**Background**

After a stroke, many people are left with a weak hand that curls by itself. Therapists want them to practise at home every day. A distributor needs a robotic glove for hand rehabilitation. It opens and closes the wearer's fingers and thumb, and is worked from a control panel or by the healthy hand in mirror exercises. It is sold as a boxed kit with a practice ball.

**Goals**

- Fit right hands 160–180 mm long and 70–90 mm wide, with wrists 150–180 mm round.
- Move each digit alone or all together: fingers from straight to 180° of total bend, the thumb to 150°.
- Let the hand hold a 0.3 kg cup.
- Pull a curled hand open with at least 0.1 N m at each finger joint.
- Open or close all five digits within 8 s.
- Include a wireless one-button trigger for the healthy hand, on palms 170–230 mm round.

**Constraints**

- No control fault may load a joint with more than 0.35 N m. If power fails, the hand goes free.
- At most 200 g on the hand, which must be free to move 0.8 m from anything on the table.
- Equipment on the table: within 200 x 160 x 100 mm without cords. It must survive being knocked off (200 g shock).
- Power: the distributor's class II adapter, 13.5 V, 27 W, with a 5.5 x 2.1 mm plug; also one hour without it.
- Duty: two half-hour sessions a day for two years, about 200,000 strokes. Used indoors against the skin; the panel is wiped daily.
- Electrical safety to IEC 60601-1 for home use.
- Shut box within 400 x 280 x 110 mm; complete kit at most 2.5 kg.
- 20,000 kits a year, at a factory cost of no more than €80 each.

# The design

### What the hand asks for

The cup weighs 2.9 N. Held between thumb and fingers with friction of 0.5, it needs 2.9 N from each side. The thumb carries one side alone. Its pad lies 64 mm from its first driven axis, so that axis needs 0.19 N m. Four fingers share the other side: 0.7 N each on at most 87 mm, or 0.06 N m.

The drive must also pull, because a curled hand has to be opened. The 200 g limit leaves no room for machinery on the hand.

### Air on the back of the hand, pumps on the table

| Choice | Taken | Alternative, and why it loses |
|---|---|---|
| Drive | Bellows on the back of each digit | Tendons only pull. Each digit needs two, and one runs through the palm that holds the cup |
| Place of pumps | Table unit with a 1.1 m hose | On the forearm, three pumps (186 g) and eight valves (152 g) exceed 200 g |
| Air control | One shared rail, eight valves, one pressure sensor | Separate pressure and vacuum valves for each digit take at least ten. The cost aim decides |
| Bellows | Short lengths blown in their rest bend, then welded | One straight chain has no laps, but its folds stay strained in the slack glove |
| Keys | 13 touch keys behind one lens | Push buttons need holes that collect dirt |

### How a bellows bends a finger

Each section lies 11.25 mm above the middle of a fabric backing that hardly stretches. Pressure lengthens the bellows and the digit curls; vacuum shortens them and it straightens. There are no pins or bearings to line up with the wearer's joints.

The bellows measure 18 mm over the crests and 12.4 mm at the roots, with a 0.4 mm wall and five folds to a section. Their effective area is 172 mm². The folds are taken to hold back 3 N at the end of closing.

- **Closing at 150 kPa:** (25.8 − 3) N x 11.25 mm = 0.26 N m at every axis. The thumb needs 0.19.
- **Relief valve at 170 kPa:** 0.30 N m at the end of closing. In a 60° section that is still straight, the squeezed folds push too: (29.2 + 3.5) N x 11.25 mm = 0.37 N m, above the limit. Without the valve, the pumps' 200 kPa stall would make that 0.43.
- **Opening at −65 kPa:** 11.2 N of pull. A section with a 60° rest bend shortens by 11.8 mm, and its folds take about 3.5 N. The remaining 7.6 N acts about 20 mm above the finger joint: 0.15 N m. At a fault, the pumps' −80 kPa stall and the folds stretched by closing pull with (13.8 + 3) N x 20 mm = 0.34 N m, too near the limit for an estimated arm. No valve limits the vacuum yet.

Rest bends are 30, 45 or 60°, and pressure adds 25° at each axis. Fingers travel 210–265° in all, the thumb 180°. The wearer's own thumb rolls its chain up to 45° toward the palm; that motion has no drive.

### Holding the chain to the cloth

Ribbed clips close round the necks between sections and latch into seats sewn to the backing. At the relief pressure, thrust is 26 N in a closed digit and 33 N in a straight one. Long seats at both ends of the chain take it, and two bar tacks of ten stitches in each backing lap pass it on, 1.6 N a stitch at most. All sewing is done before any airtight piece goes on.

Inlet collars and tip caps are HDPE, so that they weld to the polyethylene bellows.

### Moving enough air

The chains hold about 172 mm² x 0.75 m and the hose 5 x 7 mm² x 1.1 m, together 0.17 L. Filling them to 150 kPa takes 0.25 L of free air. Three 2 L/min pumps deliver that in 2.5 s at free flow, and in roughly twice that as pressure rises. One pump would take about 15 s.

Five normally open valves join the digits to the rail. A powered valve shuts its digit off, which holds its position while others move. Two valves connect the rail to pressure or suction, and one vents it. Without power, every digit vents.

### A plug that stays in but pulls out

At the relief pressure, air pushes the five-way plug out with 18 N (5 x 21.2 mm² x 0.17 N/mm²). Two sprung bars in the socket, with 0.4 mm teeth, and the O-rings hold an estimated 26 N, to be tested. A key stops a reversed plug before its O-rings enter the bores.

### What the main pieces are made of

| Pieces | Material | Process | What it asks of the shape |
|---|---|---|---|
| Bellows, six kinds, 23 lengths | Rubbery polyethylene, 85 Shore A | Extrusion blowing | Bends of 60° at most; a bell and spigot for each lap |
| Clips, seats | PA6 | Injection moulding | Drawn lengthways; notches from a slide |
| Inlet collars, tip caps | HDPE | Injection moulding | Low barbs on the collars, which strip from the mould |
| Couplers | Acetal | Injection moulding | Drawn along the bore |
| Backings, panels, straps | Fabric | Die cutting | Flat blanks |
| Finger pockets | Fabric (stretch knit) | Set on a last | Gathers for the straight finger |
| Housing, wrist box, plug, manifold | ABS | Injection moulding | Draft; tall posts cored |
| Socket | PC | Injection moulding | Windows behind the sprung teeth |
| Lens; diffuser | PC; PET | Die cutting | Plain outlines |
| Trigger button | Silicone | Compression moulding | Parted at its rim |
| Tray | PS | Thermoforming | 2° draft, rounded edges |
| Box | Card | Die cutting, folding | One-piece cover |

At 20,000 kits a year, moulds and cutting dies are shared over many pieces; their share of the cost is still to be worked out.

### Power and wiring

Pumps take 3 x 0.35 A and valves 8 x 0.08 A, 1.7 A in all; the controls add about 0.1 A. The adapter gives 2 A, and charging waits while the pumps run. The 2.6 Ah battery lasts about 1.4 h.

The glove has no wires. Inside the unit, leads of different kinds have different plugs. The panel cable has a 135 mm loop, so the opened top can lie beside the unit while connected.

### Building and opening it

1. Sew backings and seats to the open back of the glove, then add pockets, palm and cuff.
2. Weld each chain on a mandrel, test it for leaks, and snap it into its seats.
3. Join tubes and hose in the wrist box.
4. Build pumps, manifold, valves and main board as one block, and lower it over the battery.
5. Add the wall and top, drive four screws from below, and cover them with the feet.

The wrist box's label peels off to reach its screws. No seam holds a chain, but its latches have square edges, so taking one off is to be tested.

### Check against the brief

| Target | Verdict |
|---|---|
| Hand and wrist sizes | To be tested on hands |
| Digits alone or together | Met; one cannot open while another closes |
| 180° fingers, 150° thumb | 210° or more, and 180°; to be tested, as 60° sections leave only 1.7 mm a fold when straight |
| 0.3 kg cup | To be tested; the thumb has 0.07 N m spare, but the wearer must hold its roll. A thumb too weak for that needs a brace, which isn't in the model yet |
| 0.1 N m opening | 0.15 worked out at the top vacuum level; to be tested |
| 8 s stroke | About 5 s from room pressure, and venting the last stroke comes on top; to be tested. Control ends a stroke after 6 s, so little margin remains, least of all on the battery, whose lower voltage slows the pumps |
| Trigger, palms 170–230 mm | 281 mm strap; fit and radio to be tested |
| 0.35 N m at a fault | Missed: 0.37 at a straight 60° section, 0.30 at the end of closing. The relief valve needs a lower setting, under 160 kPa, and a test at full pump flow; the suction side needs a relief valve of its own |
| Free hand without power | Met; valves vent at rest |
| 200 g on the hand | Estimated at 150 g; to be weighed |
| 0.8 m freedom | Met, 1.1 m hose |
| Table space | Met, about 174 x 140 x 80 mm over switch and socket |
| 200 g shock | To be tested; buttresses back pumps and battery |
| Adapter; one hour without it | 1.8 A of 2 A when running, but the pumps' starting current is to be measured; the hour is met, 2.6 Ah / 1.8 A = 1.4 h |
| 200,000 strokes | To be tested; the 18 welded laps and five inlet welds are the likeliest leaks |
| Use against the skin | Not shown; fabrics and plastics to be tested to ISO 10993 |
| Panel wiped daily | One unbroken lens, still bare PC; a coating is to be chosen and tested |
| IEC 60601-1 | To be tested, with part 1-11 for home use; the distributor has yet to confirm that its adapter is approved to them |
| Shut box | About 354 x 245 x 90 mm; to be tested with glove and strap pressed under the lid |
| 2.5 kg | Estimated at 2.2 kg; to be weighed |
| €80 | Not costed; shared rail, stock pumps and shared bellows moulds serve it, but parts, tooling and labour must be priced before release |

design.py (build123d, millimetres) builds the pieces and their assembly, and ends with product, the parts list, where each made piece names the folder of its shop programs. Its other words: bodies: what moves as one, the first standing still; joins: how the copies of a body hold; joints: a tree, each at 0 in the pose drawn; cables: drawn only; order: each copy with the way it comes from, and how far; show: about six seconds of the product at work; slings: cloth or cord fast to two bodies; yearly: how many are made in a year; spec: the ratings, loads, sizes and flows of such a product; drives: what moves each axis; tools: tool points with their payload. Part 1 of 4:

FILE: design.py
"""Pneumatic hand rehabilitation glove (right hand, size L) with its pump unit and accessories, packed in the open box."""

import collections
import functools
import math

from build123d import *


# ---------------------------------------------------------------- mouldings
SHUT_OFF = 4  # degrees by which steel leans where it shuts on steel, and with it the edge of a slot
GATE_ROOM = 0.5  # for the vestige of a gate on an edge that fits, beyond the fit's play

# ---------------------------------------------------------------- bellows chains
# The bellows are blown, without a core, in a rubbery polyethylene (85 Shore A, 30 N/mm2). Each length has a spigot, five folds to a section, and a bell for the next spigot;
# the last is blown shut. A chain is threaded on a mandrel, its laps are heat-welded in one stroke, and the mandrel is drawn out at the root's open spigot.
# Only then is the inlet collar welded on, its socket heated by a hot pin, and the chain leak-tested. Ribbed collars clip over its necks, and latch into the seats.
CREST_D, ROOT_D, BELLOWS_WALL = 18, 12.4, 0.4
FOLDS, CREST_LAND, ROOT_LAND = 5, 0.9, 0.2
SECTION_L, SHORT_SECTION_L = 20.5, 18  # along the centre line; the sections next to the tubes sit closer
COLLAR_L, COLLAR_D, COLLAR_DRAFT = 8, 15, 0.015
SPIGOT_L, SPIGOT_PLAY, LEAD_IN = 6, 0.04, 0.35
BELL_BORE = ROOT_D - 2 * BELLOWS_WALL
SPIGOT_D = BELL_BORE - SPIGOT_PLAY
GROOVES, GROOVE_PITCH, GROOVE_DEPTH = 13, 13, 0.35
SEAT_H, SOLE_T = 10.5, 1.3  # the chain's centre line lies SEAT_H above the fabric
WING_W, WING_TOP = 19, -1.5
NECK_GRIP, THROAT_W = 0.1, 8.4  # a collar clips round a neck
LATCH_Z, LATCH_BITE, FLARE_Z, FLARE_W = -7, 0.7, -4.6, 17.5  # its legs latch under the wings of a seat, astride the stitches, which have 3 mm of room under the neck
END_SEAT_L, THREAD_ROOM, CHANNEL_W = 17, 1.1, 7.2  # the long seats at both ends take the thrust and its tipping moment; their stitches lie in a channel under the foot
RAIL_W, RAIL_T, WAIST_W, WAIST_H = 11, 1.6, 8.8, 1.4  # the T-shaped foot of inlet collar and tip cap
HOOK_T, HOOK_BITE, STOP_T, STOP_H = 1.2, 0.6, 1.4, 1.2  # an end seat's hooks hold the foot down; its two stops lie in a groove of the foot
EYE_D, EYE_Y, WING_EYE_Y, EYE_XS = 1.5, 2.4, 3.8, (-2.3, 2.3, 6.6, 11)  # needle holes through the soles; the stitches run across
TIP_CAP_ROWS = [(4, 17, 7.6), (8.5, 15.8, 5.2), (13, 13, -1.5)]  # x, width, crown
BARB_D, BARB_TIP, BARB_L, AIRWAY_D = 3.8, 2.8, 6, 1.8  # for tube of 3 mm bore
BARB_LIP, STRIPPED_LIP = 0.2, 0.09  # where the mould parts along the barb; where acetal or HDPE strips out of it. ABS and PC barbs that are drawn endways have none
# Knuckle collar (along, across) on the back of the hand, heading, side bend of the first section, and the bends of the sections from the knuckle on.
DIGITS = {
    "thumb": ((55, 66), 22, 30, {"knuckle": 45, "proximal": 30, "end": 30}),
    "index": ((79.5, 26.5), 11, 0, {"knuckle": 45, "proximal": 30, "middle": 30, "end": 30}),
    "middle": ((85, 0), 0, 0, {"knuckle": 45, "proximal": 30, "middle": 30, "end": 30}),
    "ring": ((75, -25), -8.5, 0, {"knuckle": 60, "proximal": 45, "middle": 30, "end": 30}),
    "little": ((61, -46.5), -15.5, 0, {"knuckle": 60, "middle": 45, "end": 30}),
}
# Vacuum pulls each section straight, pressure closes each by CLOSING past its rest. The wearer's joints (70, 90 and 50 degrees) share the sum,
# 210 to 265 degrees a finger; the middle joint lies under the proximal and the middle section
CLOSING, SECTION_SPEED = 25, 25  # degrees, and degrees a second
THUMB_ROLL = 45  # the empty glove lies flat; the wearer's thumb rolls its chain so far toward the palm, to face the fingers
PRESSURE, RELIEF = 0.15, 0.17  # N/mm2: the highest level, at which the sensor stops the pumps, and the relief valve
PISTON_AREA, WALL_FORCE = math.pi / 4 * ((CREST_D + ROOT_D) / 2 - BELLOWS_WALL) ** 2, 3  # the folds (0.3 N/mm) hold back with so many N at the end of the closing stroke

# ---------------------------------------------------------------- glove fabric; x toward the fingers, y toward the thumb, z out of the back
HAND = Pos(-88, 1, 137) * Rot(0, 0, 134) * Rot(0, -22, 0) * Rot(-32, 0, 0)
ORANGE_T, NEOPRENE_T, POCKET_T, STRAP_T = 1.5, 2, 1, 1.5
PIVOT_DROP = SEAT_H + ORANGE_T / 2  # a section turns about the backing, which hardly stretches
BAND_W, ROOT_W, BAND_R, TIP_L = 27, 23, 2, 19  # a digit's backing; it narrows toward the webs
LAP_BACK, LAP_FRONT = 6, 9  # bands lap from behind a seat's middle to before it; two bar tacks run right across under the seat, each 6 inside a cut end
POCKET_W, POCKET_DEPTH, POCKET_FLARE = 18, 15, 1  # inside: a girth of 57 before the knit stretches
GATHERS, GATHER_LAND, GATHER_R, GATHER_SLOPE = 2, 1.2, 1.6, 65  # so many gathers to an axis
POCKET_TIP = [(7, 17.4, 12), (12.5, 14.6, 8.5), (16.5, 9.6, 4.5), (18.4, 4, 2)]  # from the last seat: x, width, depth
HAND_R, PALM_LAP = 9, 8  # the empty hand lies flattened between two rolled sides
LITTLE_SIDE, THUMB_SIDE = ((2, -42), (44, -39)), ((14, 52), (40, 64))  # lines from which the sides roll under
WRIST_DROP, WRIST_R, WRIST_LAP = 35, 10, 9
CUFF_SIDES, CUFF_L, CUFF_END = (-27, 21), 28, 44  # the ends close round a wrist of 150 to 180
TAPE_L, TAPE_W, TAPE_T = 22, 10, 0.5  # a patch of hook tape holds 18 N in shear on the loop face of the neoprene
THUMB_STRAP = ((62, 44), 20, 60, 19)  # where it comes round the web, heading, length on the back, width
WRIST_STRAP = ((-5, 39), 10, 38, 21)
STRAP_DROP, STRAP_R, STRAP_FOLD, STRAP_LAP = 24, 25, 7.5, 24  # the wrist strap is sewn on over a tongue of the back
# ---------------------------------------------------------------- wrist box, hose and plug
WRIST_BOX_L, WRIST_BOX_W, WRIST_BOX_H, WRIST_BOX_WALL = 27, 55, 11.5, 1.6
WRIST_BOX_AT, WRIST_BOX_TURN = (-17.5, -4.5), 4
TUBE_Z, TUBE_PITCH, FINGER_TUBE_D, HOSE_D, TUBE_BORE = 5.6, 7.8, 6, 5, 3
COUPLER_X, COUPLER_D, COUPLER_T = 4, 7.2, 1.4
HOSE_CLAMP_X, HOSE_PINCH, HOSE_BEND_X, HOSE_BEND_R = -4.2, 0.5, -6, 15  # wrist box and plug pinch the hose behind its barbs
FACE_T, FACE_RIM = 0.5, 2
BOX_EYE_XS = (-6.9, 9.3)  # two rows of needle holes sew the base to the cuff
BOX_SCREWS, BOX_SCREW_Z = [(-0.8, y) for y in (-22.8, 22.8)], 7.2  # under the face, which peels off
LINE_PITCH = 5.1
COIL_AT, COIL_R, COIL_STEP, COIL_TURNS = (-99.5, -20), 55, 6.2, 3
PLUG_L, PLUG_W, PLUG_T, PLUG_GROOVES, PLUG_GROOVE_PITCH = 22, 37, 17, 5, 3.6
PLUG_WAIST, CATCH_EDGE = 1, (2.9, 7.9)  # the first groove's edge, from the face and from the middle; a lead-in rises to it
PLUG_PLATE, GATE_POCKET_W = (2.6, 33, 12), 4
NIPPLE_D, NIPPLE_L, NIPPLE_PITCH, O_RING_AT = 5, 9, 6.5, 6
O_RING_BORE, O_RING_CORD = 3.5, 1
PLUG_KEY_D, PLUG_KEY_L = 2.4, 3  # the key stands before the face, and stops a reversed plug 2 mm before its O-rings reach the bores

# ---------------------------------------------------------------- pump unit; origin under its middle, the user's side toward +y
UNIT_L, UNIT_W, UNIT_H, UNIT_R, UNIT_BOW_R = 170, 140, 80, 32, 400
WALL, FOOT_H, FOOT_D = 2.4, 3, 16
BASE_TOP, BODY_TOP, LIP_H, LIP_T, LIP_PLAY = 14, 67, 2.4, 1.1, 0.15
FLOOR = FOOT_H + WALL
BODY_INSET, BEZEL_INSET, BEZEL_R = (1.8, 3.8), (2.2, 4.2), 2.4  # how far the ends and the long sides have leant in
LENS_INSET, LENS_T, DIFFUSER_T = (5, 7.3), 1, 0.2
CASE_POSTS, CASE_POST_TOP = [(x, y) for x in (-66, 66) for y in (-49, 49)], 66
SCREW_D, PILOT_D, CLEAR_D, BOSS_D = 2.9, 2.3, 3.4, 6.2
SWITCH_AT, SWITCH_HOLE = (0, 46), 20  # y and z on the end wall
SWITCH_KEY = (2, 0.8)  # it keeps the switch from turning
JACK_AT, JACK_HOLE = (-29, 46), 8.2
SOCKET_AT, SOCKET_W, SOCKET_H, SOCKET_FLANGE, SOCKET_LIP = (-5, 50), 43, 26, 2, 1.8
SOCKET_WELL, SOCKET_BORE, SOCKET_DEPTH = 4, 5.2, 10
# The air pushes the plug out with 16 N. The long walls of the well are slotted free as two spring bars, each with a tooth in the plug's first groove:
# 18 N/mm over 0.4 mm on ramps of 35 degrees hold 18 N, and the greased O-rings 8 N more; a pinch of two fingers pulls it out
BAR_L, BAR_T, BAR_SLOT, TOOTH_W, TOOTH_BITE, TOOTH_RAMP = 34, 1.5, 1.1, 8, 0.4, 35
# The panel: touch keys (x, y, diameter) and the windows of the display
KEY_D, POWER_KEY_D, FINGER_KEY_D = 10.5, 13.5, 7
KEYS = [(x, y, KEY_D) for x, y in ((-43, 35), (-26.7, 35), (-10.4, 35), (8.3, 31.5), (25.5, 36.5), (44.5, 36.5), (61.7, 31.5))] + [(35, 16, POWER_KEY_D)]
FINGER_KEYS = [(x, y, FINGER_KEY_D) for x, y in ((-65.5, 13), (-57.5, -17), (-39.5, -30.5), (-22, -26.5), (-6.5, -17.5))]
DISPLAY_X, DIGIT_Y, DIGIT_XS, DIGIT_W, DIGIT_H, SEGMENT_W = 35, -30, (-20, -7.2, 7.2, 20), 7.2, 11.6, 1.3
ARC_Y, ARC_R, ARC_STEP, ARC_BARS, ARC_BAR = -2, 66, 5.25, 8, (4.4, 1.6)
MODE_Y, MODE_PITCH, CHARGE_LAMP = -13.2, 13, (16.5, 8.5)
BATTERY_BAR_X, BATTERY_BAR_Y, BATTERY_BAR_PITCH = 42, -43, 4
MASK_T, WELL_DEPTH, WELL_WALL, ARC_SPAN = 1.4, 5.6, 1.1, 40
MASK_TOP, MASK_GATE_Y = UNIT_H - LENS_T - DIFFUSER_T, UNIT_W / 2 - LENS_INSET[1] - GATE_ROOM
DECK_TOP, DECK_T, DECK_WINDOW = MASK_TOP - MASK_T, 2, (146, 95)
BOARD_T, PANEL_TOP, PANEL_SIZE, PANEL_CORNER = 1.6, 72, (148, 112), (14.5, 13)
PANEL_SCREWS = [(x, y) for x in (-45, 45) for y in (-51.5, 51.5)]
# The air block
PUMP_YS, PUMP_Z, PUMP_FACE = (-30, 0, 30), 22.5, -16
PUMP_HEAD_D, PUMP_HEAD_L, MOTOR_D, MOTOR_L, NOZZLE_Z = 27, 27, 24.4, 31, 5.5
SLEEVE_T, SLEEVE_L, SLEEVE_X, CRADLE_XS = 2, 18, -53, (-58, -47)
PUMP_PLAY, PUMP_STOP_Y, PUMP_STOP_TOP = 0.5, 7.5, PUMP_Z + 2  # two buttresses stand behind each motor and two before each head, just clear, so that they pass on no noise
SUCTION_Z, PRESSURE_Z, RAIL_Z = PUMP_Z - NOZZLE_Z, PUMP_Z + NOZZLE_Z, 39
MANIFOLD_X, MANIFOLD_T, LID_T, CHAMBER_W, MANIFOLD_WALL = -3, 8, 2, 8.5, 2.2
VALVE_PITCH, VALVE_FACE, VALVE_W, VALVE_H, VALVE_HEAD_L, VALVE_COIL_L = 15, 20, 13, 15, 12, 20
# The row of valves: suction, five fingers, vent, pressure. Unpowered, each finger is open to the rail and the rail to the room;
# a powered finger valve shuts its digit off, which keeps its pressure or vacuum while the others move
VALVE_YS = [(k - 3.5) * VALVE_PITCH for k in range(8)]
FINGER_VALVE_YS, END_VALVE_Y = VALVE_YS[1:6], VALVE_YS[-1]
RELIEF_Y, SENSOR_Y = 48, 15
# The sensor XGZP6899D hangs under the main board. Its two ports lie side by side: the high one, toward +y, is in line with a barb of the rail, and the low one is open to the room
SENSOR, SENSOR_LEADS, PORT_PITCH, PORT_L = (12, 12, 9.5), (17.6, 2.54), 4, 6.5  # body; span and pitch of the leads
PORT_D, PORT_SHANK, PORT_CREST, PORT_BORE = 3, 2.4, 3.5, 1
SENSOR_TUBE_D, SENSOR_TUBE_BORE, SENSOR_GAP, SENSOR_TUBE_SHORT = 4, 2.4, 3, 0.5  # the tube spans a free gap between the two tips, and ends short of each body
SENSOR_FACE = MANIFOLD_X - BARB_L - SENSOR_GAP - PORT_L
SENSOR_AT = (SENSOR_FACE - SENSOR[0] / 2, SENSOR_Y - PORT_PITCH / 2)
VALVE_SCREW_X, VALVE_PIN = VALVE_HEAD_L + VALVE_COIL_L / 2, (VALVE_HEAD_L + 3, 5)
LINK_L, INNER_TUBE_D = 12, 5
SOCKET_TUBE_D = 6  # the tubes that arch from the finger valves to the socket have a thick wall, which keeps them open under vacuum
BRACKET_T, BRACKET_XS, BRACKET_SCREWS = 2.2, (32, 54.5), [(x, y) for x in (14, 57) for y in (-45, 45)]
WASHER_T = 0.5  # wave washers keep the valves' screws tight
BRACKET_Z = RAIL_Z - VALVE_H / 2 - BRACKET_T
BATTERY, BATTERY_X, PAD_T, CRADLE_TOP = (56, 68, 19), 42, 3, FLOOR + 15
BUTTRESS_T, BUTTRESS_L, BUTTRESS_PITCH, BUTTRESSES = 1.3, 8, 8, 4  # behind each rib of the battery's cradle; they bear a fall of 200 g with 35 N/mm2 at most
CLAMP_Z, CLAMP_T, CLAMP_XS, CLAMP_SCREWS = 39, 2, (-59, -8), [(x, y) for x in (-50, -14) for y in (-56, 56)]
MAIN_X, MAIN_Z, MAIN_SIZE, MAIN_SCREWS = -32, 46, (54, 100), [(x, y) for x in (-49, -19) for y in (-45, 45)]
# Plugs on the main board: x, y and turn; JST XH (3 A) for jack, battery and switch, JST PH (2 A) for the others
PUMP_PLUGS = [(-54, y, 90) for y in (-16, 16, 34)]
VALVE_PLUGS = [(-9.5, (k - 3.5) * 11.8, 90) for k in range(8)]
JACK_PLUG, SWITCH_PLUG, BATTERY_PLUG, PANEL_PLUG = (-54, -30, 90), (-54, 0, 90), (-34, -45, 0), (-34, 45, 180)
PUMP_WAYS, SWITCH_WAYS = 3, 4  # their two leads take the outer pins of a wider plug, so that no lead fits a socket of another kind
PANEL_SOCKET, PLUG_PITCH, POWER_PITCH = (-34, 15), 2, 2.5  # both ends of the panel's cable have pin 1 toward +x, so its leads run side by side, pin to like pin
LOOP_Y = -30  # the panel's cable runs out to here and back, 135 mm, so that the top can lie beside the unit while it is plugged in

# ---------------------------------------------------------------- box, tray and accessories
BOX_L, BOX_W, BOX_H, CARD_T = 350, 238, 88, 2
COVER_OVER, LID_W, FLAP_W, LID_ANGLE, FLAP_ANGLE, FOAM_T = 2, 238.5, 86, 35, 85, 2
MAGNET_D, MAGNET_T, MAGNET_X, MAGNET_Y = 15, 2, 126, 71
TRAY_T, TRAY_TOP, TRAY_DRAFT, TRAY_EDGE_R = 1, 87, 2, 3
TRAY_FLOOR = 2 * CARD_T + TRAY_T
BACK_FLOOR, SADDLE_FLOOR = 25.7, 46.1
# Pockets at the rim: x0, x1, y0, y1, floor, corner radius, radius at the floor
POCKETS = [
    (-166, -40, -110, 111, TRAY_FLOOR, 8, 3),  # glove and hose
    (-14.5, 163.5, -111.5, 36.5, TRAY_FLOOR, 30, 3),  # pump unit
    (-11, 169, 52, 110, BACK_FLOOR, 12, 5),  # accessories
    (16, 140, 14, 76, SADDLE_FLOOR, 10, 6),  # way between those two
    (-24, 0, -80, -12, 30, 7, 3),  # room for the switch
    (150, 169.5, -68, -8, 30, 7, 3),  # room for the socket
    (-56, 2, -97, 22, 70, 14, 12),  # finger dips in the divider
    (-56, 6, 68, 103, 74, 13, 11.5),
]
# Flutes and ribs stiffen the pockets' walls: pocket, the way that the wall lies from its middle, and places along it from its middle
FLUTE_R, FLUTE_DEPTH, WALL_RIB_W, WALL_RIB_H = 8, 0.8, 24, 2.5
FLUTES = [(0, 180, (-75, -25, 25, 75)), (0, 270, (-43, -21.5, 21.5, 43)), (1, 270, (-50, -25, 0, 25, 50)), (2, 90, (-68.1, -45.4, -22.7, 0, 22.7, 45.4, 68.1)), (2, 0, (-10, 10)), (5, 0, (-13, 13))]
WALL_RIBS = [(0, 180, (-50, 50)), (0, 270, (0,))]
LATTICE_PITCH, LATTICE_AT, LATTICE_W, LATTICE_H = (31, 21), (-107, -78), 3.4, 0.9
UNIT = Pos(74.5, -37.5, TRAY_FLOOR)
BALL_D, BALL_SPIKE, BALL_AT = 49, 5.5, (127, 77)
MIRROR_W, MIRROR_T, MIRROR_L, MIRROR_GAP, MIRROR_TAB, BINDING_D = 33, 2.5, 80, 10.8, 58, 3
MIRROR = Pos(65, 60, 85) * Rot(0, 0, 13) * Rot(0, -23, 0) * Rot(51, 0, 0)
MODULE_L, MODULE_W, MODULE_H, MODULE_WALL, MODULE_SPLIT = 70, 24, 8.5, 1.2, 3.6
POCKET_ROOM, BUTTON_PROUD, BUTTON_HOLE = MODULE_H + 0.1, 1.5, 12  # the module's back lies on the palm; its button stands out through the strap, toward the fingertips
BUTTON_BOARD, BUTTON_BOARD_X, BUTTON_BOARD_Z, BUTTON_X, BUTTON_D = (33, 21, 1), 16.9, 2.6, 15, 9
PUSH_SWITCH_H, BUTTON_PLAY, BUTTON_FEET, BUTTON_FOOT_D, BUTTON_SQUEEZE = 1.6, 0.2, (-5, 5), 1.6, 0.5  # switch B3U-1000P: it clicks 0.35 into the button's stroke
CHARGE_X, CHARGE_Y, LAMP_XS = 27.4, 8.25, (18.4, 20.4)  # the USB-C socket's mouth lies 0.35 inside the wall; it and the lamps look out of the strap's open side
CELL, CELL_X, CELL_PADS = (31.5, 20, 5), -17.2, [(3.2, -7.6), (3.2, -5.7), (3.2, -3.8)]  # pouch cell 502030
ADAPTER, ADAPTER_AT, ADAPTER_R = (70, 28, 34), (33, 76.6), 3
ADAPTER_CAP, SEAM_W, SEAM_DEPTH = 7.5, 0.8, 0.6  # the seam between its case and its end cap

LOW = (Align.CENTER, Align.CENTER, Align.MIN)
HIGH = (Align.CENTER, Align.CENTER, Align.MAX)
ALONG_X, AGAINST_X = Rot(0, 90, 0), Rot(0, -90, 0)  # turn a piece's z to +x or -x


# ================================================================ shared features
def spot(place, x=0, y=0, z=0):
    return (place * Pos(x, y, z)).position


def way(place, x=0, y=0, z=0):
    return spot(place, x, y, z) - spot(place)


def heading(a, b):
    return math.degrees(math.atan2(b[1] - a[1], b[0] - a[0]))


def row(pitch, count=5):
    return [(k - (count - 1) / 2) * pitch for k in range(count)]


def post(x, y, root, tip, d, draft=0.6):
    """A boss, or the pin that cores one, from z = root to z = tip, where it measures d."""
    length = abs(tip - root)
    return Solid.make_cone(d / 2 + length * math.tan(math.radians(draft)), d / 2, length, Plane((x, y, root), z_dir=(0, 0, tip - root)))


def rib(x0, x1, y0, y1, root, tip, draft=0.6):
    """A drafted block from z = root to z = tip, where it has the given outline."""
    grow = abs(tip - root) * math.tan(math.radians(draft))
    return Solid.make_loft([Wire.make_polygon([(x0 - g, y0 - g, z), (x1 + g, y0 - g, z), (x1 + g, y1 + g, z), (x0 - g, y1 + g, z)]) for g, z in ((grow, root), (0, tip))], True)


def rod(d, start, end):
    start, end = Vector(start), Vector(end)
    return Solid.make_cylinder(d / 2, (end - start).length, Plane(start, z_dir=end - start))


def slab(length, width, radius, root, tip, draft=1):
    """A round-cornered block that measures length x width at z = root and narrows toward z = tip."""
    with BuildPart() as block:
        with BuildSketch(Plane.XY.offset(root)):
            RectangleRounded(length, width, radius)
        extrude(amount=abs(tip - root), dir=(0, 0, tip - root), taper=draft)
    return block.part


@functools.cache
def barb(lip=BARB_LIP):
    """A hose barb on z = 0, still solid; its lead-in starts inside the tube's bore."""
    r, crest = BARB_D / 2, BARB_L - 2.6
    shank = [(r - lip + 0.04, 0), *[(r - lip, crest - 0.3)] * bool(lip)]
    with BuildPart() as nipple:
        with BuildSketch(Plane.XZ):
            Polygon((0, 0), *shank, (r, crest), (r - 0.12, BARB_L - 0.6), (BARB_TIP / 2, BARB_L), (0, BARB_L), align=None)
        revolve(axis=Axis.Z)
    return nipple.part


def airway(depth):
    """The drafted bore of a barb, to a depth under its root."""
    return Solid.make_cone(AIRWAY_D / 2, AIRWAY_D / 2 - 0.01 * (BARB_L + depth), BARB_L + depth, Plane((0, 0, BARB_L), z_dir=(0, 0, -1)))


def tubing(outside, start, way_out, through, end, way_in, straight=(BARB_L, BARB_L)):
    """A tube that runs straight over the barb at each end, and in a free curve between."""
    start, way_out, end, way_in = Vector(start), Vector(way_out), Vector(end), Vector(way_in)
    a, b = start + way_out * straight[0], end - way_in * straight[1]
    points = [a, *map(Vector, through), b]
    curve = Edge.make_spline(points, [way_out, way_in], scale=False)
    ways = [way_out, *(curve.tangent_at(p) for p in points[1:-1]), way_in]
    knots = [*range(0, len(points) - 1, 6), len(points) - 1]
    reach = 0.43 * (b - a).length  # it evens out the bend
    bends = [Edge.make_spline(points[i : j + 1], [ways[i], ways[j]], scale=False) for i, j in zip(knots, knots[1:])] if through else [Edge.make_bezier(a, a + way_out * reach, b - way_in * reach, b)]
    path = Wire([Edge.make_line(start, a), *bends, Edge.make_line(b, end)])
    outer, inner = (Shell.sweep(Wire.make_circle(d / 2, Plane(start, z_dir=way_out)), path) for d in (outside, TUBE_BORE))
    rim = lambda skin, point: Wire([min(skin.edges(), key=lambda e: ((e @ 0 + e @ 0.5) / 2 - point).length)])
    with BuildPart() as tube:
        add(Solid(Shell([*outer.faces(), *inner.faces(), *(Face(rim(outer, p), [rim(inner, p)]) for p in (start, end))])).fix())
    return tube.part


def fold(at, toward, angle, radius, then=(), width=2000):
    """A fold in a flat blank: it starts on the line through at, square to the heading toward, and takes what lies beyond, within width.
    A positive angle folds up; then lists the folds further out."""
    return dict(place=Pos(*at) * Rot(0, 0, toward), angle=angle, radius=radius, then=then, width=width)


def allowance(angle, radius, t):
    return math.radians(abs(angle)) * (radius + t / 2)


def span(face, x):
    """From where to where the face reaches across, at x."""
    ys = [v.Y for v in ShapeList(face.intersect(Edge.make_line((x, -1000), (x, 1000)))).vertices()]
    return min(ys), max(ys)


def bent_parts(blank, t, folds):
    parts = []
    for bend in folds:
        place, angle, radius, half = bend["place"], bend["angle"], bend["radius"], bend["width"] / 2
        length, centre = allowance(angle, radius, t), radius + t if angle > 0 else -radius
        between = lambda x0, x1: place * Face(Wire.make_polygon([(x0, -half), (x1, -half), (x1, half), (x0, half)]))
        turned = lambda share: place * Pos(0, 0, centre) * Rot(0, -angle * share, 0) * Pos(0, 0, -centre)
        zone = place.inverse() * blank.intersect(between(0, length)).faces()[0]
        steps = max(4, round(abs(angle) / 12))
        spans = [span(zone, min(max(length * k / steps, 0.001), length - 0.001)) for k in range(steps + 1)]
        cuts = [turned(k / steps) * Wire.make_polygon([(0, a, 0), (0, b, 0), (0, b, t), (0, a, t)]) for k, (a, b) in enumerate(spans)]
        if all(math.dist(spans[0], other) < 0.001 for other in spans):
            parts.append(Solid.revolve(Face(cuts[0]), abs(angle), Axis(spot(place, 0, 0, centre), way(place, 0, -angle))))
        else:
            parts.append(Solid.make_loft(cuts))
        beyond = blank.intersect(between(length, 2000)).faces()[0]
        parts += [turned(1) * Pos(-length, 0, 0) * place.inverse() * part for part in bent_parts(beyond, t, bend["then"])]
        blank = blank.cut(between(0, 2000)).faces()[0]
    return [Solid.extrude(blank, (0, 0, t)), *parts]


def folded(blank, t, folds=()):
    """The piece that a flat blank on z = 0 becomes."""
    first, *others = bent_parts(blank.faces()[0], t, folds)
    with BuildPart() as piece:
        add(first.fuse(*others, tol=0.01) if others else first)
    return piece.part


def pattern(points, radius=0):
    """A flat blank with straight edges; a corner (x, y, r) has a radius of its own."""
    with BuildSketch() as blank:
        corners = [p[:2] for p in points]
        area = sum(a[0] * b[1] - a[1] * b[0] for a, b in zip(corners, corners[1:] + corners[:1]))
        Polygon(*(corners if area > 0 else corners[::-1]), align=None)
        for x, y, *own in points:
            if r := own[0] if own else radius:
                fillet(blank.vertices().sort_by_distance((x, y, 0))[0], r)
    return blank.sketch


# ================================================================ bellows chains; x along the digit, z out of its back
def along(s, bend, length=SECTION_L):
    """The place s along a section's centre line."""
    if not bend:
        return Pos(s, 0, 0)
    radius = length / math.radians(bend)
    return Pos(0, 0, -radius) * Rot(0, bend * s / length, 0) * Pos(0, 0, radius)


def next_collar(bend, length=SECTION_L):
    return Pos(COLLAR_L / 2, 0, 0) * along(length, bend, length) * Pos(COLLAR_L / 2, 0, 0)


def section_ways(bend, length, sideways):
    """The place s along a section that bends down, or to the side."""
    roll = Rot(-90 * sideways, 0, 0)
    return lambda s: roll * along(s, bend, length) * roll.inverse()


def folds(at, length, inside, first, last):
    """The rings (place, diameter) of the folds' outside, or of the room inside them, between necks of the diameters first and last."""
    pitch, wall = length / FOLDS, inside * BELLOWS_WALL
    shift = wall * math.tan(math.atan2((CREST_D - ROOT_D) / 2, (pitch - CREST_LAND - ROOT_LAND) / 2) / 2)
    crest, root, roots = CREST_LAND / 2 - shift, ROOT_LAND / 2 + shift, [first, *[ROOT_D] * (FOLDS - 1), last]
    rings = []
    for k in range(FOLDS):
        for s, x, d in ((k, root, roots[k]), (k + 0.5, -crest, CREST_D), (k + 0.5, crest, CREST_D), (k + 1, -root, roots[k + 1])):
            rings.append((at(s * pitch) * Pos(x, 0, 0), d - 2 * wall))
    return rings


def ringed(rings):
    return Solid.make_loft([place * Wire.make_circle(d / 2, Plane((0, 0, 0), (0, 0, -1), (1, 0, 0))) for place, d in rings], True)


# The blown lengths: (bend, length) of their sections
BLOWN = {"Root bellows": ((0, SHORT_SECTION_L), (0, SECTION_L)), "Thumb bellows": ((DIGITS["thumb"][2], SECTION_L), (0, SECTION_L)),
         **{f"Bellows {bend}": ((bend, SECTION_L),) for bend in (30, 45, 60)}, "Tip bellows": ((30, SECTION_L),)}


def necks(piece):
    """The middles of a length's collars; x runs along its chord, as the parison does."""
    places = [Pos()]
    for bend, length in BLOWN[piece]:
        places.append(places[-1] * next_collar(bend, length))
    chord = spot(places[-1])
    return [Rot(0, math.degrees(math.atan2(chord.Z, chord.X)), 0) * place for place in places]


def bellows_rings(piece, inside=False):
    """A length's outside from end to end, or the room in it."""
    places, wall, shut = necks(piece), inside * BELLOWS_WALL, piece == "Tip bellows"
    tip, nose = COLLAR_L / 2 - SPIGOT_L, SPIGOT_D - 2 * LEAD_IN
    ends = lambda place, rows: [(place * Pos(x, 0, 0), d - 2 * wall) for x, d in rows]
    rings, diameters = ends(places[0], [(tip - 1, nose)] * inside + [(tip, nose), (tip + 2 * LEAD_IN, SPIGOT_D)]), [SPIGOT_D, *[ROOT_D] * (len(places) - 2), SPIGOT_D if shut else ROOT_D]
    for k, (bend, length) in enumerate(BLOWN[piece]):
        rings += folds(lambda s: places[k] * Pos(COLLAR_L / 2, 0, 0) * along(s, bend, length), length, inside, *diameters[k : k + 2])
    return rings + ends(places[-1], [(-tip - 2 * LEAD_IN, SPIGOT_D), (-tip - wall, nose + wall)] if shut else [(COLLAR_L / 2 + inside, ROOT_D)])


def bellows(piece):
    with BuildPart() as length:
        add(ringed(bellows_rings(piece)))
        add(ringed(bellows_rings(piece, inside=True)), mode=Mode.SUBTRACT)
    return length.part


def make_root_bellows():
    return bellows("Root bellows")


def make_thumb_bellows():
    return bellows("Thumb bellows")


def make_bellows_30():
    return bellows("Bellows 30")


def make_bellows_45():
    return bellows("Bellows 45")


def make_bellows_60():
    return bellows("Bellows 60")


def make_tip_bellows():
    return bellows("Tip bellows")


def both_sides(half):
    return [*half, *[(-y, z) for y, z in half[::-1] if y]]


def across(half):
    """A face across x, from the corners (y, z) of its half."""
    return Plane.YZ * pattern(both_sides(half)).faces()[0]


SOLE_TOP = SOLE_T - SEAT_H
RAIL_LOW = SOLE_TOP + THREAD_ROOM
COLLAR_LOW = RAIL_LOW + RAIL_T + WAIST_H


def ribbed():
    """Half the outline of a collar, from its crown down to its widest."""
    polar = lambda r, angle: (r * math.sin(math.radians(angle)), r * math.cos(math.radians(angle)))
    r = COLLAR_D / 2
    return [polar(r - sunk, angle + off) for angle in row(GROOVE_PITCH, GROOVES) for off, sunk in ((-3.5, 0), (0, GROOVE_DEPTH), (3.5, 0)) if angle + off >= 0] + [(r, 0)]


def leaning(half, depth):
    """A collar's outline at a depth from the parting."""
    share = 1 - depth * COLLAR_DRAFT / (COLLAR_D / 2)
    return pattern([(y * share, z * share) for y, z in both_sides(half)])


def make_collar():
    """A ribbed clip. Its legs spring inward, into the soft neck, until their barbs latch; the seat's stops lie in their notches."""
    r, low = COLLAR_D / 2, SOLE_TOP + 0.2
    barb_edge = r + 0.1 + LATCH_BITE
    half = [*ribbed(), (r, LATCH_Z), (barb_edge, LATCH_Z), (barb_edge, LATCH_Z - 0.5), (r - 0.2, low)]
    with BuildPart() as clip:
        for x in (-COLLAR_L / 2, 0, COLLAR_L / 2):
            lean = abs(x) * COLLAR_DRAFT
            with BuildSketch(Plane.YZ.offset(x)):
                add(leaning(half, abs(x)))
                Circle((ROOT_D - NECK_GRIP) / 2 + lean, mode=Mode.SUBTRACT)
                add(pattern(both_sides([(THROAT_W / 2 + lean, 0), (THROAT_W / 2 + lean, 1 - ROOT_D / 2), (ROOT_D / 2 + lean, -SEAT_H)])), mode=Mode.SUBTRACT)
        loft(ruled=True)
        add(collar_notch(), mode=Mode.SUBTRACT)
    return clip.part


def collar_notch(below=1):
    return rib(-STOP_T / 2 - 0.05, STOP_T / 2 + 0.05, -WING_W / 2, WING_W / 2, SOLE_TOP - below, SOLE_TOP + STOP_H + 0.1, 0)


def collar_foot(length, drop=0):
    """The T-shaped foot, from a collar's front face, where the mould parts; its lower edge leads into the seat's hooks."""
    low, y = RAIL_LOW - drop, RAIL_W / 2
    outline = across([(WAIST_W / 2, COLLAR_LOW + 0.5), (WAIST_W / 2, low + RAIL_T), (y, low + RAIL_T), (y, low + 0.8), (y - 0.7, low)])
    with BuildPart() as rail:
        extrude(Pos(COLLAR_L / 2, 0, 0) * outline, abs(length), dir=(length, 0, 0), taper=0.6)
    return rail.part


def foot_groove(drop=0, below=1):
    return rib(-STOP_T / 2 - 0.05, STOP_T / 2 + 0.05, -WING_W / 2, WING_W / 2, RAIL_LOW - drop - below, RAIL_LOW - drop + STOP_H + 0.1, 0)


def footed_collar(length, drop=0):
    """A ribbed collar about its middle, still solid, on a foot that runs back for length."""
    r = COLLAR_D / 2
    with BuildPart() as ring:
        for x in (-COLLAR_L / 2, COLLAR_L / 2):
            with BuildSketch(Plane.YZ.offset(x)):
                add(leaning([*ribbed(), (r, COLLAR_LOW + 1.6), (r - 1.2, COLLAR_LOW)], COLLAR_L / 2 - x))
        loft(ruled=True)
        add(collar_foot(-length, drop))
        add(foot_groove(drop), mode=Mode.SUBTRACT)
    return ring.part


def core_pin(d, start, end, y=0, z=0):
    """A drafted hole along x, d across at x = end."""
    return ALONG_X * post(-z, y, start, end, d)


def socket_rings(side, past):
    """The socket for a spigot in a collar's face toward side, from its shoulder out past its mouth."""
    mouth = COLLAR_L / 2
    return [(Pos(side * x, 0, 0), d) for x, d in ((mouth - SPIGOT_L, SPIGOT_D - 0.4), (mouth - SPIGOT_L + 0.4, SPIGOT_D), (mouth - LEAD_IN, SPIGOT_D + 0.12), (mouth, SPIGOT_D + 0.5), (mouth + past, SPIGOT_D + 0.5))]


def inlet_core(past=1):
    return ringed(socket_rings(1, past))


def inlet_airway():
    return Pos(-COLLAR_L / 2, 0, 0) * AGAINST_X * airway(COLLAR_L - SPIGOT_L)


def make_inlet_collar():
    """It stands on the neoprene, one layer lower than the other collars; its foot runs back under the tube."""
    with BuildPart() as inlet:
        add(footed_collar(END_SEAT_L, ORANGE_T))
        add(Pos(-COLLAR_L / 2, 0, 0) * AGAINST_X * barb(STRIPPED_LIP))
        add([inlet_core(), inlet_airway()], mode=Mode.SUBTRACT)
    return inlet.part


def tip_core(past=1):
    rings = ((SPIGOT_L - COLLAR_L / 2 + 0.05, 0, 9.8), (COLLAR_L / 2 + 0.5, 0, 9.4), (7.5, -0.6, 7.4), (10, -1.8, 4))
    return ringed(socket_rings(-1, past)[::-1] + [(Pos(x, 0, z), d) for x, z, d in rings])


def make_tip_cap():
    """The last collar with its nose; the shut end of the bellows is welded in, so that vacuum can pull on it."""
    with BuildPart() as cap:
        for x, width, crown in TIP_CAP_ROWS:
            low = COLLAR_LOW + (x - COLLAR_L / 2) * COLLAR_DRAFT
            with BuildSketch(Plane.YZ.offset(x)) as section:
                with Locations((0, (crown + low) / 2)):
                    Rectangle(width, crown - low)
                fillet(section.vertices().group_by(Axis.Y)[-1], min(0.44 * width, 0.8 * (crown - low)))
        loft()
        add([collar_foot(END_SEAT_L - COLLAR_L - 0.5), footed_collar(COLLAR_L)])
        add(tip_core(), mode=Mode.SUBTRACT)
    return cap.part


def seat_eyes(length):
    y = WING_EYE_Y if length == COLLAR_L else EYE_Y
    return [(x, side * y) for x in EYE_XS if x < length - COLLAR_L / 2 for side in (-1, 1)]


def seat(half, length, stop):
    """A sole that is sewn on like a button, from half its outline, with its stop under the middle of its collar."""
    with BuildPart() as sole:
        extrude(across(half), COLLAR_L / 2, dir=(-1, 0, 0), taper=0.6)
        extrude(across(half), length - COLLAR_L / 2, dir=(1, 0, 0), taper=0.6)
        extrude(stop, STOP_T / 2, both=True)
        add([rod(EYE_D, (*at, -SEAT_H), (*at, SOLE_TOP)) for at in seat_eyes(length)], mode=Mode.SUBTRACT)
    return sole.part


def make_winged_seat():
    cheek, y = COLLAR_D / 2 + 0.1, WING_W / 2
    recess = cheek + LATCH_BITE + 0.1
    with BuildSketch(Plane.YZ) as stops:
        with Locations(*[(side * cheek, SOLE_TOP + STOP_H) for side in (-1, 1)]):
            Rectangle(2 * (y - cheek) - 1, STOP_H + 0.5, align=(Align.CENTER, Align.MAX))
    return seat([(recess, SOLE_TOP), (recess, LATCH_Z), (cheek, LATCH_Z), (cheek, FLARE_Z), (FLARE_W / 2, WING_TOP), (y, WING_TOP), (y, -SEAT_H)], COLLAR_L, stops.sketch)


def make_end_seat():
    """The floor of its channel is the spring that lets the hooks spread; the stops stand clear of it, one at each hook."""
    inner, ledge, bite = RAIL_W / 2 + 0.05, RAIL_LOW + RAIL_T, RAIL_W / 2 - HOOK_BITE
    hook = [(inner, RAIL_LOW), (inner, ledge), (bite, ledge), (bite, ledge + 0.5), (inner, COLLAR_LOW - 0.1), (inner + HOOK_T, COLLAR_LOW - 0.1), (inner + HOOK_T, -SEAT_H)]
    with BuildSketch(Plane.YZ) as stops:
        with Locations((0, RAIL_LOW + STOP_H)):
            Rectangle(2 * inner + HOOK_T, STOP_H + 0.5, align=(Align.CENTER, Align.MAX))
            Rectangle(CHANNEL_W + 0.2, STOP_H + 0.5, align=(Align.CENTER, Align.MAX), mode=Mode.SUBTRACT)
    return seat([(CHANNEL_W / 2, SOLE_TOP), (CHANNEL_W / 2, RAIL_LOW), *hook], END_SEAT_L, stops.sketch)


@functools.cache
def chain(digit):
    """The places of a digit's collars on the hand, from the inlet to the tip."""
    at, turn, side, curl = DIGITS[digit]
    knuckle, half = Pos(*at, SEAT_H) * Rot(0, 0, turn), Pos(COLLAR_L / 2, 0, 0)
    first, length = knuckle * next_collar(0).inverse(), SECTION_L if side else SHORT_SECTION_L
    collars = [first * (half * section_ways(side, length, True)(length) * half).inverse(), first, knuckle]
    for bend in curl.values():
        collars.append(collars[-1] * next_collar(bend))
    return collars


# ================================================================ glove fabric: each blank is (flat outline, thickness, folds)
UNDER_COLLAR = Pos(0, 0, -SEAT_H - ORANGE_T)
UNDER_LAP = UNDER_COLLAR * Pos(0, 0, -ORANGE_T)


def band_course(bend):
    """A band starts one layer down, under a seat, and ends directly under the next: how far its bend lies from the middle of each."""
    angle = math.radians(bend)
    tangent = COLLAR_L / 2 + (SECTION_L / angle - SEAT_H) * math.tan(angle / 2) - (BAND_R + ORANGE_T) * math.tan(angle / 2)
    return tangent + ORANGE_T / math.tan(angle), tangent - ORANGE_T / math.sin(angle)


def band_blank(bend, root=False, tip=False):
    """The backing of a digit from one seat to the next, in a laminate that doesn't fray. It carries the chain's thrust, 26 N at most, through two bar tacks
    of ten stitches in each lap, besides the seat's."""
    before, after = band_course(bend)
    bent = before + allowance(bend, BAND_R, ORANGE_T)
    end, y = bent + after + (COLLAR_L / 2 + TIP_L if tip else LAP_FRONT), BAND_W / 2
    half = ([(-LAP_BACK, ROOT_W / 2), (bent, ROOT_W / 2), (bent + after, y)] if root else [(-LAP_BACK, y)]) + [(end, y, tip * (y - 0.5))]
    return pattern(half + [(x, -y, *r) for x, y, *r in half[::-1]]), ORANGE_T, [fold((before, 0), 0, -bend, BAND_R)]


def make_knuckle_band_45():
    return folded(*band_blank(45, root=True))


def make_knuckle_band_60():
    return folded(*band_blank(60, root=True))


def make_band_30():
    return folded(*band_blank(30))


def make_band_45():
    return folded(*band_blank(45))


def make_tip_band():
    return folded(*band_blank(30, tip=True))


# A pocket is drawn upside down, on the tip band's underside: x along the last link, z toward the palm. It spans the last two axes
POCKET = UNDER_COLLAR * Rot(180, 0, 0)
POCKETS_BY_DIGIT = {digit: "Little pocket" if digit == "little" else "Finger pocket" for digit in DIGITS}
POCKET_BENDS = {"Finger pocket": (30, 30), "Little pocket": (45, 30)}


def pocket_links(piece):
    """The underside of the backing at the last three seats."""
    first, last = POCKET_BENDS[piece]
    turn, middle = Rot(180, 0, 0), next_collar(last).inverse()
    return [POCKET.inverse() * place * UNDER_LAP * turn for place in (middle * next_collar(first).inverse(), middle)] + [Pos()]


def pocket_corner(a, b, lift=0):
    """Where two links' planes meet, both lifted toward the palm."""
    start, ahead, end, normal = spot(a, 0, 0, lift), way(a, 1), spot(b, 0, 0, lift), way(b, 0, 0, 1)
    return start + ahead * ((end - start).dot(normal) / ahead.dot(normal))


def pocket_rim(piece, lift, half):
    """All that lies on the backing's side of the rim."""
    links = pocket_links(piece)
    line = [spot(links[0], -TIP_L, 0, lift), *(pocket_corner(a, b, lift) for a, b in zip(links, links[1:])), Vector(2 * TIP_L - lift, 0, lift)]
    back, low = line[0].X - POCKET_DEPTH + 2 * lift, 2 * lift - POCKET_DEPTH - 2
    outline = [(p.X, p.Z) for p in line] + [(line[-1].X, low), (back, low), (back, line[0].Z)]
    return Solid.extrude(Pos(0, half, 0) * (Plane.XZ * pattern(outline).faces()[0]), (0, -2 * half, 0))


def gathers(a, b, skin):
    """Sections (place, width, depth) from the seat a to the seat b. Curled, the floor lies in gathers, which give it the whole length of the straight finger."""
    corner, bend, slope = pocket_corner(a, b), way(a, 1).get_angle(way(b, 1)), math.radians(GATHER_SLOPE)
    before, length = (corner - spot(a)).length, (corner - spot(a)).length + (spot(b) - corner).length
    at = lambda share: Pos(spot(a, share * length) if share * length < before else spot(b, (share - 1) * length)) * Pos(-spot(a)) * a * Rot(0, -bend * share, 0)
    pitch = (spot(b, 0, 0, POCKET_DEPTH) - spot(a, 0, 0, POCKET_DEPTH)).length / GATHERS
    centre = POCKET_DEPTH - ((pitch - GATHER_LAND) / 2 - GATHER_R * math.sin(slope)) * math.tan(slope) + GATHER_R * math.cos(slope)
    land, r, sections = GATHER_LAND / 2 + skin * math.tan(slope / 2), GATHER_R - skin, []
    for k in range(GATHERS):
        crease = [(at((k + 0.5) / GATHERS) * Pos(r * math.sin(turn), 0, 0), centre - r * math.cos(turn)) for turn in row(2 * slope / 3, 4)]
        sections += [(at(k / GATHERS) * Pos(land, 0, 0), POCKET_DEPTH + skin), *crease, (at((k + 1) / GATHERS) * Pos(-land, 0, 0), POCKET_DEPTH + skin)]
    return [(place, POCKET_W + 2 * skin, depth) for place, depth in sections]

def pocket_section(width, depth, skin):
    """Half an ellipse, which flares into the rim."""
    y, z = width / 2, POCKET_FLARE + skin * math.tan(math.radians(22.5))
    with BuildLine(Plane.YZ) as outline:
        EllipticalCenterArc((0, z), y, depth - z, arc_size=180)
        Polyline((-y, z), (-y - z - 2, -2), (y + z + 2, -2), (y, z))
    return outline.wire()


def pocket_body(piece, skin):
    """The room for the finger, grown by skin. The little finger's floor starts at the middle seat, and spans the last axis only."""
    first, middle, last = pocket_links(piece)
    plain = lambda place: (place, POCKET_W + 2 * skin, POCKET_DEPTH + skin)
    mouth = [plain(first * Pos(-TIP_L / 2 + skin - 2, 0, 0))]
    if piece == "Little pocket":
        half = way(first, 1).get_angle(way(middle, 1)) / 2
        mouth.append((Pos(pocket_corner(first, middle) - spot(first)) * first * Rot(0, -half, 0), POCKET_W + 2 * skin, (POCKET_DEPTH + skin) / math.cos(math.radians(half))))
    else:
        mouth += gathers(first, middle, skin)
    tip = [(Pos(x + skin * (k + 1) / len(POCKET_TIP), 0, 0), width + 2 * skin, depth + skin * (1 - k / 6)) for k, (x, width, depth) in enumerate(POCKET_TIP)]
    end = (tip[-1][0] * Pos(1.6, 0, -2.4), *tip[-1][1:])
    return Solid.make_loft([place * pocket_section(width, depth, skin) for place, width, depth in [*mouth, *gathers(middle, last, skin), *tip, end]], True)


def pocket_plan(inset=0):
    """The outline of the seam allowance, which is the tip band's."""
    x, y = COLLAR_L / 2 + TIP_L - inset, BAND_W / 2 - inset
    return pattern([(-4 * TIP_L, -y), (x, -y, y - 0.5), (x, y, y - 0.5), (-4 * TIP_L, y)]).faces()[0]


def pocket(piece):
    """One piece of stretch knit to a digit. Its rim lies flat under the backing, and is overlocked to it from outside, all round the seats; no seam crosses the finger."""
    first, middle, _ = pocket_links(piece)
    mouth = spot(middle, -1, 0, POCKET_DEPTH).Z if piece == "Little pocket" else spot(first, -LAP_BACK).Z
    with BuildPart() as stall:
        add([pocket_rim(piece, POCKET_T, BAND_W), pocket_body(piece, POCKET_T)])
        add([pocket_rim(piece, 0, BAND_W + 1), pocket_body(piece, 0)], mode=Mode.SUBTRACT)
        extrude(Pos(0, 0, mouth) * pocket_plan(), mouth + 1, dir=(0, 0, -1), mode=Mode.INTERSECT)
    return stall.part


def make_finger_pocket():
    return pocket("Finger pocket")


def make_little_pocket():
    return pocket("Little pocket")


def knuckle_edge(digit):
    """The two corners at the end of a digit's first lap, little-finger side first."""
    return [tuple(spot(chain(digit)[2], LAP_FRONT, side * ROOT_W / 2))[:2] for side in (-1, 1)]


def knuckle_panel_blank():
    edges = [corner for digit in ("little", "ring", "middle", "index") for corner in knuckle_edge(digit)]
    return pattern([(35, -52, 3), *edges, (64, 34), (37, 24, 3), (42, 0, 20), (30, -26, 20), (26, -44, 6)]), ORANGE_T, []


def make_knuckle_panel():
    return folded(*knuckle_panel_blank())


def thumb_panel_blank():
    knuckle = chain("thumb")[2]
    corners = [(-34, -ROOT_W / 2, 4), (LAP_FRONT, -ROOT_W / 2, 0), (LAP_FRONT, ROOT_W / 2, 0), (-34, ROOT_W / 2, 4)]
    return pattern([(*tuple(spot(knuckle, x, y))[:2], r) for x, y, r in corners]), ORANGE_T, []


def make_thumb_panel():
    return folded(*thumb_panel_blank())


def side_flap(line, outward):
    """A side of the hand that rolls under from a line on its back: the flap's four corners, and its fold."""
    place, length = Pos(*line[0]) * Rot(0, 0, heading(*line)), math.dist(*line)
    reach = outward * (allowance(180, HAND_R, NEOPRENE_T) + PALM_LAP)
    corners = [tuple(spot(place, x, y))[:2] for x, y in ((0, 0), (0, reach), (length, reach), (length, 0))]
    return corners, fold(tuple(spot(place, length / 2, outward))[:2], heading(*line) + outward * 90, -180, HAND_R, width=length + 0.2)


def back_panel_blank():
    (little, little_fold), (thumb, thumb_fold) = side_flap(LITTLE_SIDE, -1), side_flap(THUMB_SIDE, 1)
    tongue = -allowance(WRIST_DROP, WRIST_R, NEOPRENE_T) - WRIST_LAP
    y0, y1 = CUFF_SIDES[0] + 2, CUFF_SIDES[1] - 2
    strap, width = (lambda x, y: tuple(spot(WRIST_STRAP_AT, x, y))[:2]), WRIST_STRAP[3]
    lap = [strap(x, y) for x, y in ((-1, width / 2 - 0.5), (-STRAP_LAP, width / 2 - 1.5), (-STRAP_LAP, -3), (0.5 - STRAP_FOLD, -5))]
    outline = [(1, y0), (1, y0 - 1), (-5, y0 - 2), (-5, -36), *little, (53, -41), (65, -26), (72, 0), (68, 26), (60, 34), (51, 53), *thumb[::-1], (2, 51), *lap, (-6, y1 + 8), (1, y1 + 1.5), (1, y1), (tongue, y1), (tongue, y0)]
    wrist_fold = fold((0, (y0 + y1) / 2), 180, -WRIST_DROP, WRIST_R, width=y1 - y0 + 0.2)
    return pattern(outline), NEOPRENE_T, [little_fold, thumb_fold, wrist_fold, fold(strap(-STRAP_FOLD, 0), 180 + WRIST_STRAP[1], -STRAP_DROP, STRAP_R - NEOPRENE_T, width=width)]


def make_back_panel():
    return folded(*back_panel_blank())


BACK = Pos(0, 0, -ORANGE_T - NEOPRENE_T)
THUMB_STRAP_AT = Pos(*THUMB_STRAP[0], TAPE_T - ORANGE_T) * Rot(0, 0, THUMB_STRAP[1])
WRIST_STRAP_AT = Pos(*WRIST_STRAP[0], -ORANGE_T) * Rot(0, 0, WRIST_STRAP[1])
PALM = BACK * Pos(0, 0, -2 * HAND_R)
CUFF = BACK * Pos(0, 0, -WRIST_R) * Rot(0, -WRIST_DROP, 0) * Pos(0, 0, WRIST_R + NEOPRENE_T)


def palm_panel_blank():
    """It lies on the two laps, inside the hand"""
    return pattern([LITTLE_SIDE[0], LITTLE_SIDE[1], (56, -20), (56, 28), (46, 50), THUMB_SIDE[1], THUMB_SIDE[0], (6, 20)], 3), NEOPRENE_T, []


def make_palm_panel():
    return folded(*palm_panel_blank())


def cuff_blank():
    """Its two ends wrap under the wrist, where hook tape on the outer one closes them"""
    radii = (HAND_R + (NEOPRENE_T + TAPE_T) / 2, HAND_R)
    ends = [y + s * (allowance(180, r, NEOPRENE_T) + CUFF_END) for y, s, r in zip(CUFF_SIDES, (-1, 1), radii)]
    half = [[(0, y), (0, y + s), (-4, y + s * allowance(180, r, NEOPRENE_T)), (-4, end, 3), (-CUFF_L, end, 3)] for y, end, s, r in zip(CUFF_SIDES, ends, (-1, 1), radii)]
    return pattern(half[0] + half[1][::-1]), NEOPRENE_T, [fold((0, y + s), s * 90, -180, r) for y, s, r in zip(CUFF_SIDES, (-1, 1), radii)]


def make_cuff():
    return folded(*cuff_blank())


def thumb_strap_blank():
    """Sewn to the palm, it comes round the web of the thumb to the back, where its hook tape holds."""
    _, _, length, width = THUMB_STRAP
    radius = HAND_R + (NEOPRENE_T + TAPE_T) / 2
    end = allowance(180, radius, STRAP_T) + 24
    tab = [(-0.55 * length, width / 2, 40), (8 - length, width / 2 - 2, 10), (-length - 1, 2, 5), (1 - length, 5.2 - width / 2, 3), (20 - length, 2.5 - width / 2, 10), (-11, 2.5 - width / 2, 10), (-4, -width / 2, 10)]
    return pattern([(0, -width / 2), (end, -width / 2 + 2, 3), (end, width / 2 - 2, 3), (0, width / 2), *tab]), STRAP_T, [fold((0, 0), 0, -180, radius)]


def make_thumb_strap():
    return folded(*thumb_strap_blank())


def strap_patch_blank():
    x, y = TAPE_L / 2, TAPE_W / 2
    return pattern([(-x, -y), (x, -y), (x, y), (-x, y)], 1), TAPE_T, []


def make_strap_patch():
    """It backs the stitches of the thumb strap's hook tape."""
    return folded(*strap_patch_blank())


def make_hook_tape():
    """Cut on the die of the strap patch; its hooks aren't drawn"""
    return folded(*strap_patch_blank())


def wrist_strap_blank():
    _, _, length, width = WRIST_STRAP
    return pattern([(2 - STRAP_FOLD, -width / 2, 1), (2 - STRAP_FOLD, width / 2, 1), (-length, width / 2 - 2, 5), (-length, -width / 2, 5)]), NEOPRENE_T, [fold((-STRAP_FOLD, 0), 180, -STRAP_DROP, STRAP_R)]


def make_wrist_strap():
    return folded(*wrist_strap_blank())


# ================================================================ wrist box, tubes, hose and plug
WRIST_BOX = CUFF * Pos(*WRIST_BOX_AT, NEOPRENE_T) * Rot(0, 0, WRIST_BOX_TURN)
LINES = dict(zip(("little", "ring", "middle", "index", "thumb"), range(5)))


def tube_notches():
    """They pass the finger tubes and the hose through walls and ribs."""
    steps = ((FINGER_TUBE_D + 0.3, COUPLER_X, WRIST_BOX_L), (FINGER_TUBE_D + 0.8, COUPLER_X + BARB_L, WRIST_BOX_L), (HOSE_D + 0.1, COUPLER_X, 0), (HOSE_D - HOSE_PINCH, 0, HOSE_BEND_X), (HOSE_D + 0.3, HOSE_BEND_X, -WRIST_BOX_L))
    return [rod(d, (x0, y, TUBE_Z), (x1, y, TUBE_Z)) for d, x0, x1 in steps for y in row(TUBE_PITCH)]


def wrist_shell(outside):
    """Half of the wrist box, from the plane of the tubes to z = outside; its ribs trap the couplers' flanges and pinch the hose."""
    inside = outside - math.copysign(WRIST_BOX_WALL, outside - TUBE_Z)
    with BuildPart() as shell:
        add(slab(WRIST_BOX_L, WRIST_BOX_W, 3, TUBE_Z, outside))
        fillet(shell.edges().group_by(Axis.Z)[0 if outside < TUBE_Z else -1], 1)
        add(slab(WRIST_BOX_L - 2 * WRIST_BOX_WALL, WRIST_BOX_W - 2 * WRIST_BOX_WALL, 1.4, TUBE_Z, inside), mode=Mode.SUBTRACT)
        for x in (*(COUPLER_X + side * (COUPLER_T / 2 + 0.8) for side in (-1, 1)), HOSE_CLAMP_X):
            add(rib(x - 0.6, x + 0.6, 1 - WRIST_BOX_W / 2, WRIST_BOX_W / 2 - 1, inside, TUBE_Z))
        add(tube_notches(), mode=Mode.SUBTRACT)
    return shell.part


def hose_slot():
    """The hose can swing down through it"""
    half = 2 * TUBE_PITCH + HOSE_D / 2 + 0.8
    return rib(-WRIST_BOX_L / 2 - 1, HOSE_BEND_X - 3, -half, half, TUBE_Z, 0, SHUT_OFF)


WRIST_PINS = [(-8.3, s * (WRIST_BOX_W / 2 - 3)) for s in (-1, 1)]


def make_wrist_box_base():
    with BuildPart() as base:
        add(wrist_shell(0))
        add(hose_slot(), mode=Mode.SUBTRACT)
        for x, y in WRIST_PINS:
            add(post(x, y, 1, TUBE_Z, 3))
            add(post(x, y, TUBE_Z, TUBE_Z + 2, 1.8))
        add([post(*at, 1, TUBE_Z, 6.4) for at in BOX_SCREWS])
        add([rod(1.75, (*at, 0), (*at, TUBE_Z)) for at in BOX_SCREWS], mode=Mode.SUBTRACT)
        add([rod(EYE_D, (x, y, 0), (x, y, WRIST_BOX_WALL)) for x in BOX_EYE_XS for y in row(TUBE_PITCH, 6)], mode=Mode.SUBTRACT)
    return base.part


def make_wrist_box_cover():
    with BuildPart() as cover:
        add(wrist_shell(WRIST_BOX_H))
        for x, y in WRIST_PINS:
            add(post(x, y, WRIST_BOX_H - 1, TUBE_Z, 4.2))
            add(post(x, y, TUBE_Z, TUBE_Z + 3, 2.2), mode=Mode.SUBTRACT)
        add([post(*at, WRIST_BOX_H - 1, TUBE_Z, 7) for at in BOX_SCREWS])
        add([post(*at, WRIST_BOX_H, BOX_SCREW_Z, 4.5) for at in BOX_SCREWS] + [rod(2.6, (*at, TUBE_Z), (*at, BOX_SCREW_Z)) for at in BOX_SCREWS], mode=Mode.SUBTRACT)
        add(slab(WRIST_BOX_L - 2 * FACE_RIM + 0.4, WRIST_BOX_W - 2 * FACE_RIM + 0.4, 1.7, WRIST_BOX_H, WRIST_BOX_H - FACE_T), mode=Mode.SUBTRACT)
    return cover.part


def wrist_box_face_blank():
    x, y = WRIST_BOX_L / 2 - FACE_RIM, WRIST_BOX_W / 2 - FACE_RIM
    return pattern([(-x, -y), (x, -y), (x, y), (-x, y)], 1.5), FACE_T, []


def make_wrist_box_face():
    return folded(*wrist_box_face_blank())


def make_coupler():
    with BuildPart() as coupler:
        Cylinder(COUPLER_D / 2, COUPLER_T)
        for turn in (0, 180):
            add(Rot(turn, 0, 0) * Pos(0, 0, COUPLER_T / 2) * barb(STRIPPED_LIP))
        Hole(AIRWAY_D / 2)
    return coupler.part


def finger_tube(digit):
    """In the hand's coordinates, from its coupler to its inlet collar; the box's wide notches let it fan out from the barb on."""
    y, inlet = row(TUBE_PITCH)[LINES[digit]], chain(digit)[0]
    start, end, forward = spot(WRIST_BOX, COUPLER_X + COUPLER_T / 2, y, TUBE_Z), spot(inlet, -COLLAR_L / 2), way(WRIST_BOX, 1)
    return tubing(FINGER_TUBE_D, start, forward, [], end, way(inlet, 1), (BARB_L - 1, BARB_L - 1.5))


def make_thumb_tube():
    return finger_tube("thumb")


def make_index_tube():
    return finger_tube("index")


def make_middle_tube():
    return finger_tube("middle")


def make_ring_tube():
    return finger_tube("ring")


def make_little_tube():
    return finger_tube("little")


COIL_Z = TRAY_FLOOR + LATTICE_H + HOSE_D / 2 + 2 * LINE_PITCH
PLUG = Pos(-108.5, -38.5, 25.9) * Rot(0, 0, -35) * Rot(-104, 0, 0)  # x along the nipples, y along their row, origin behind its plate
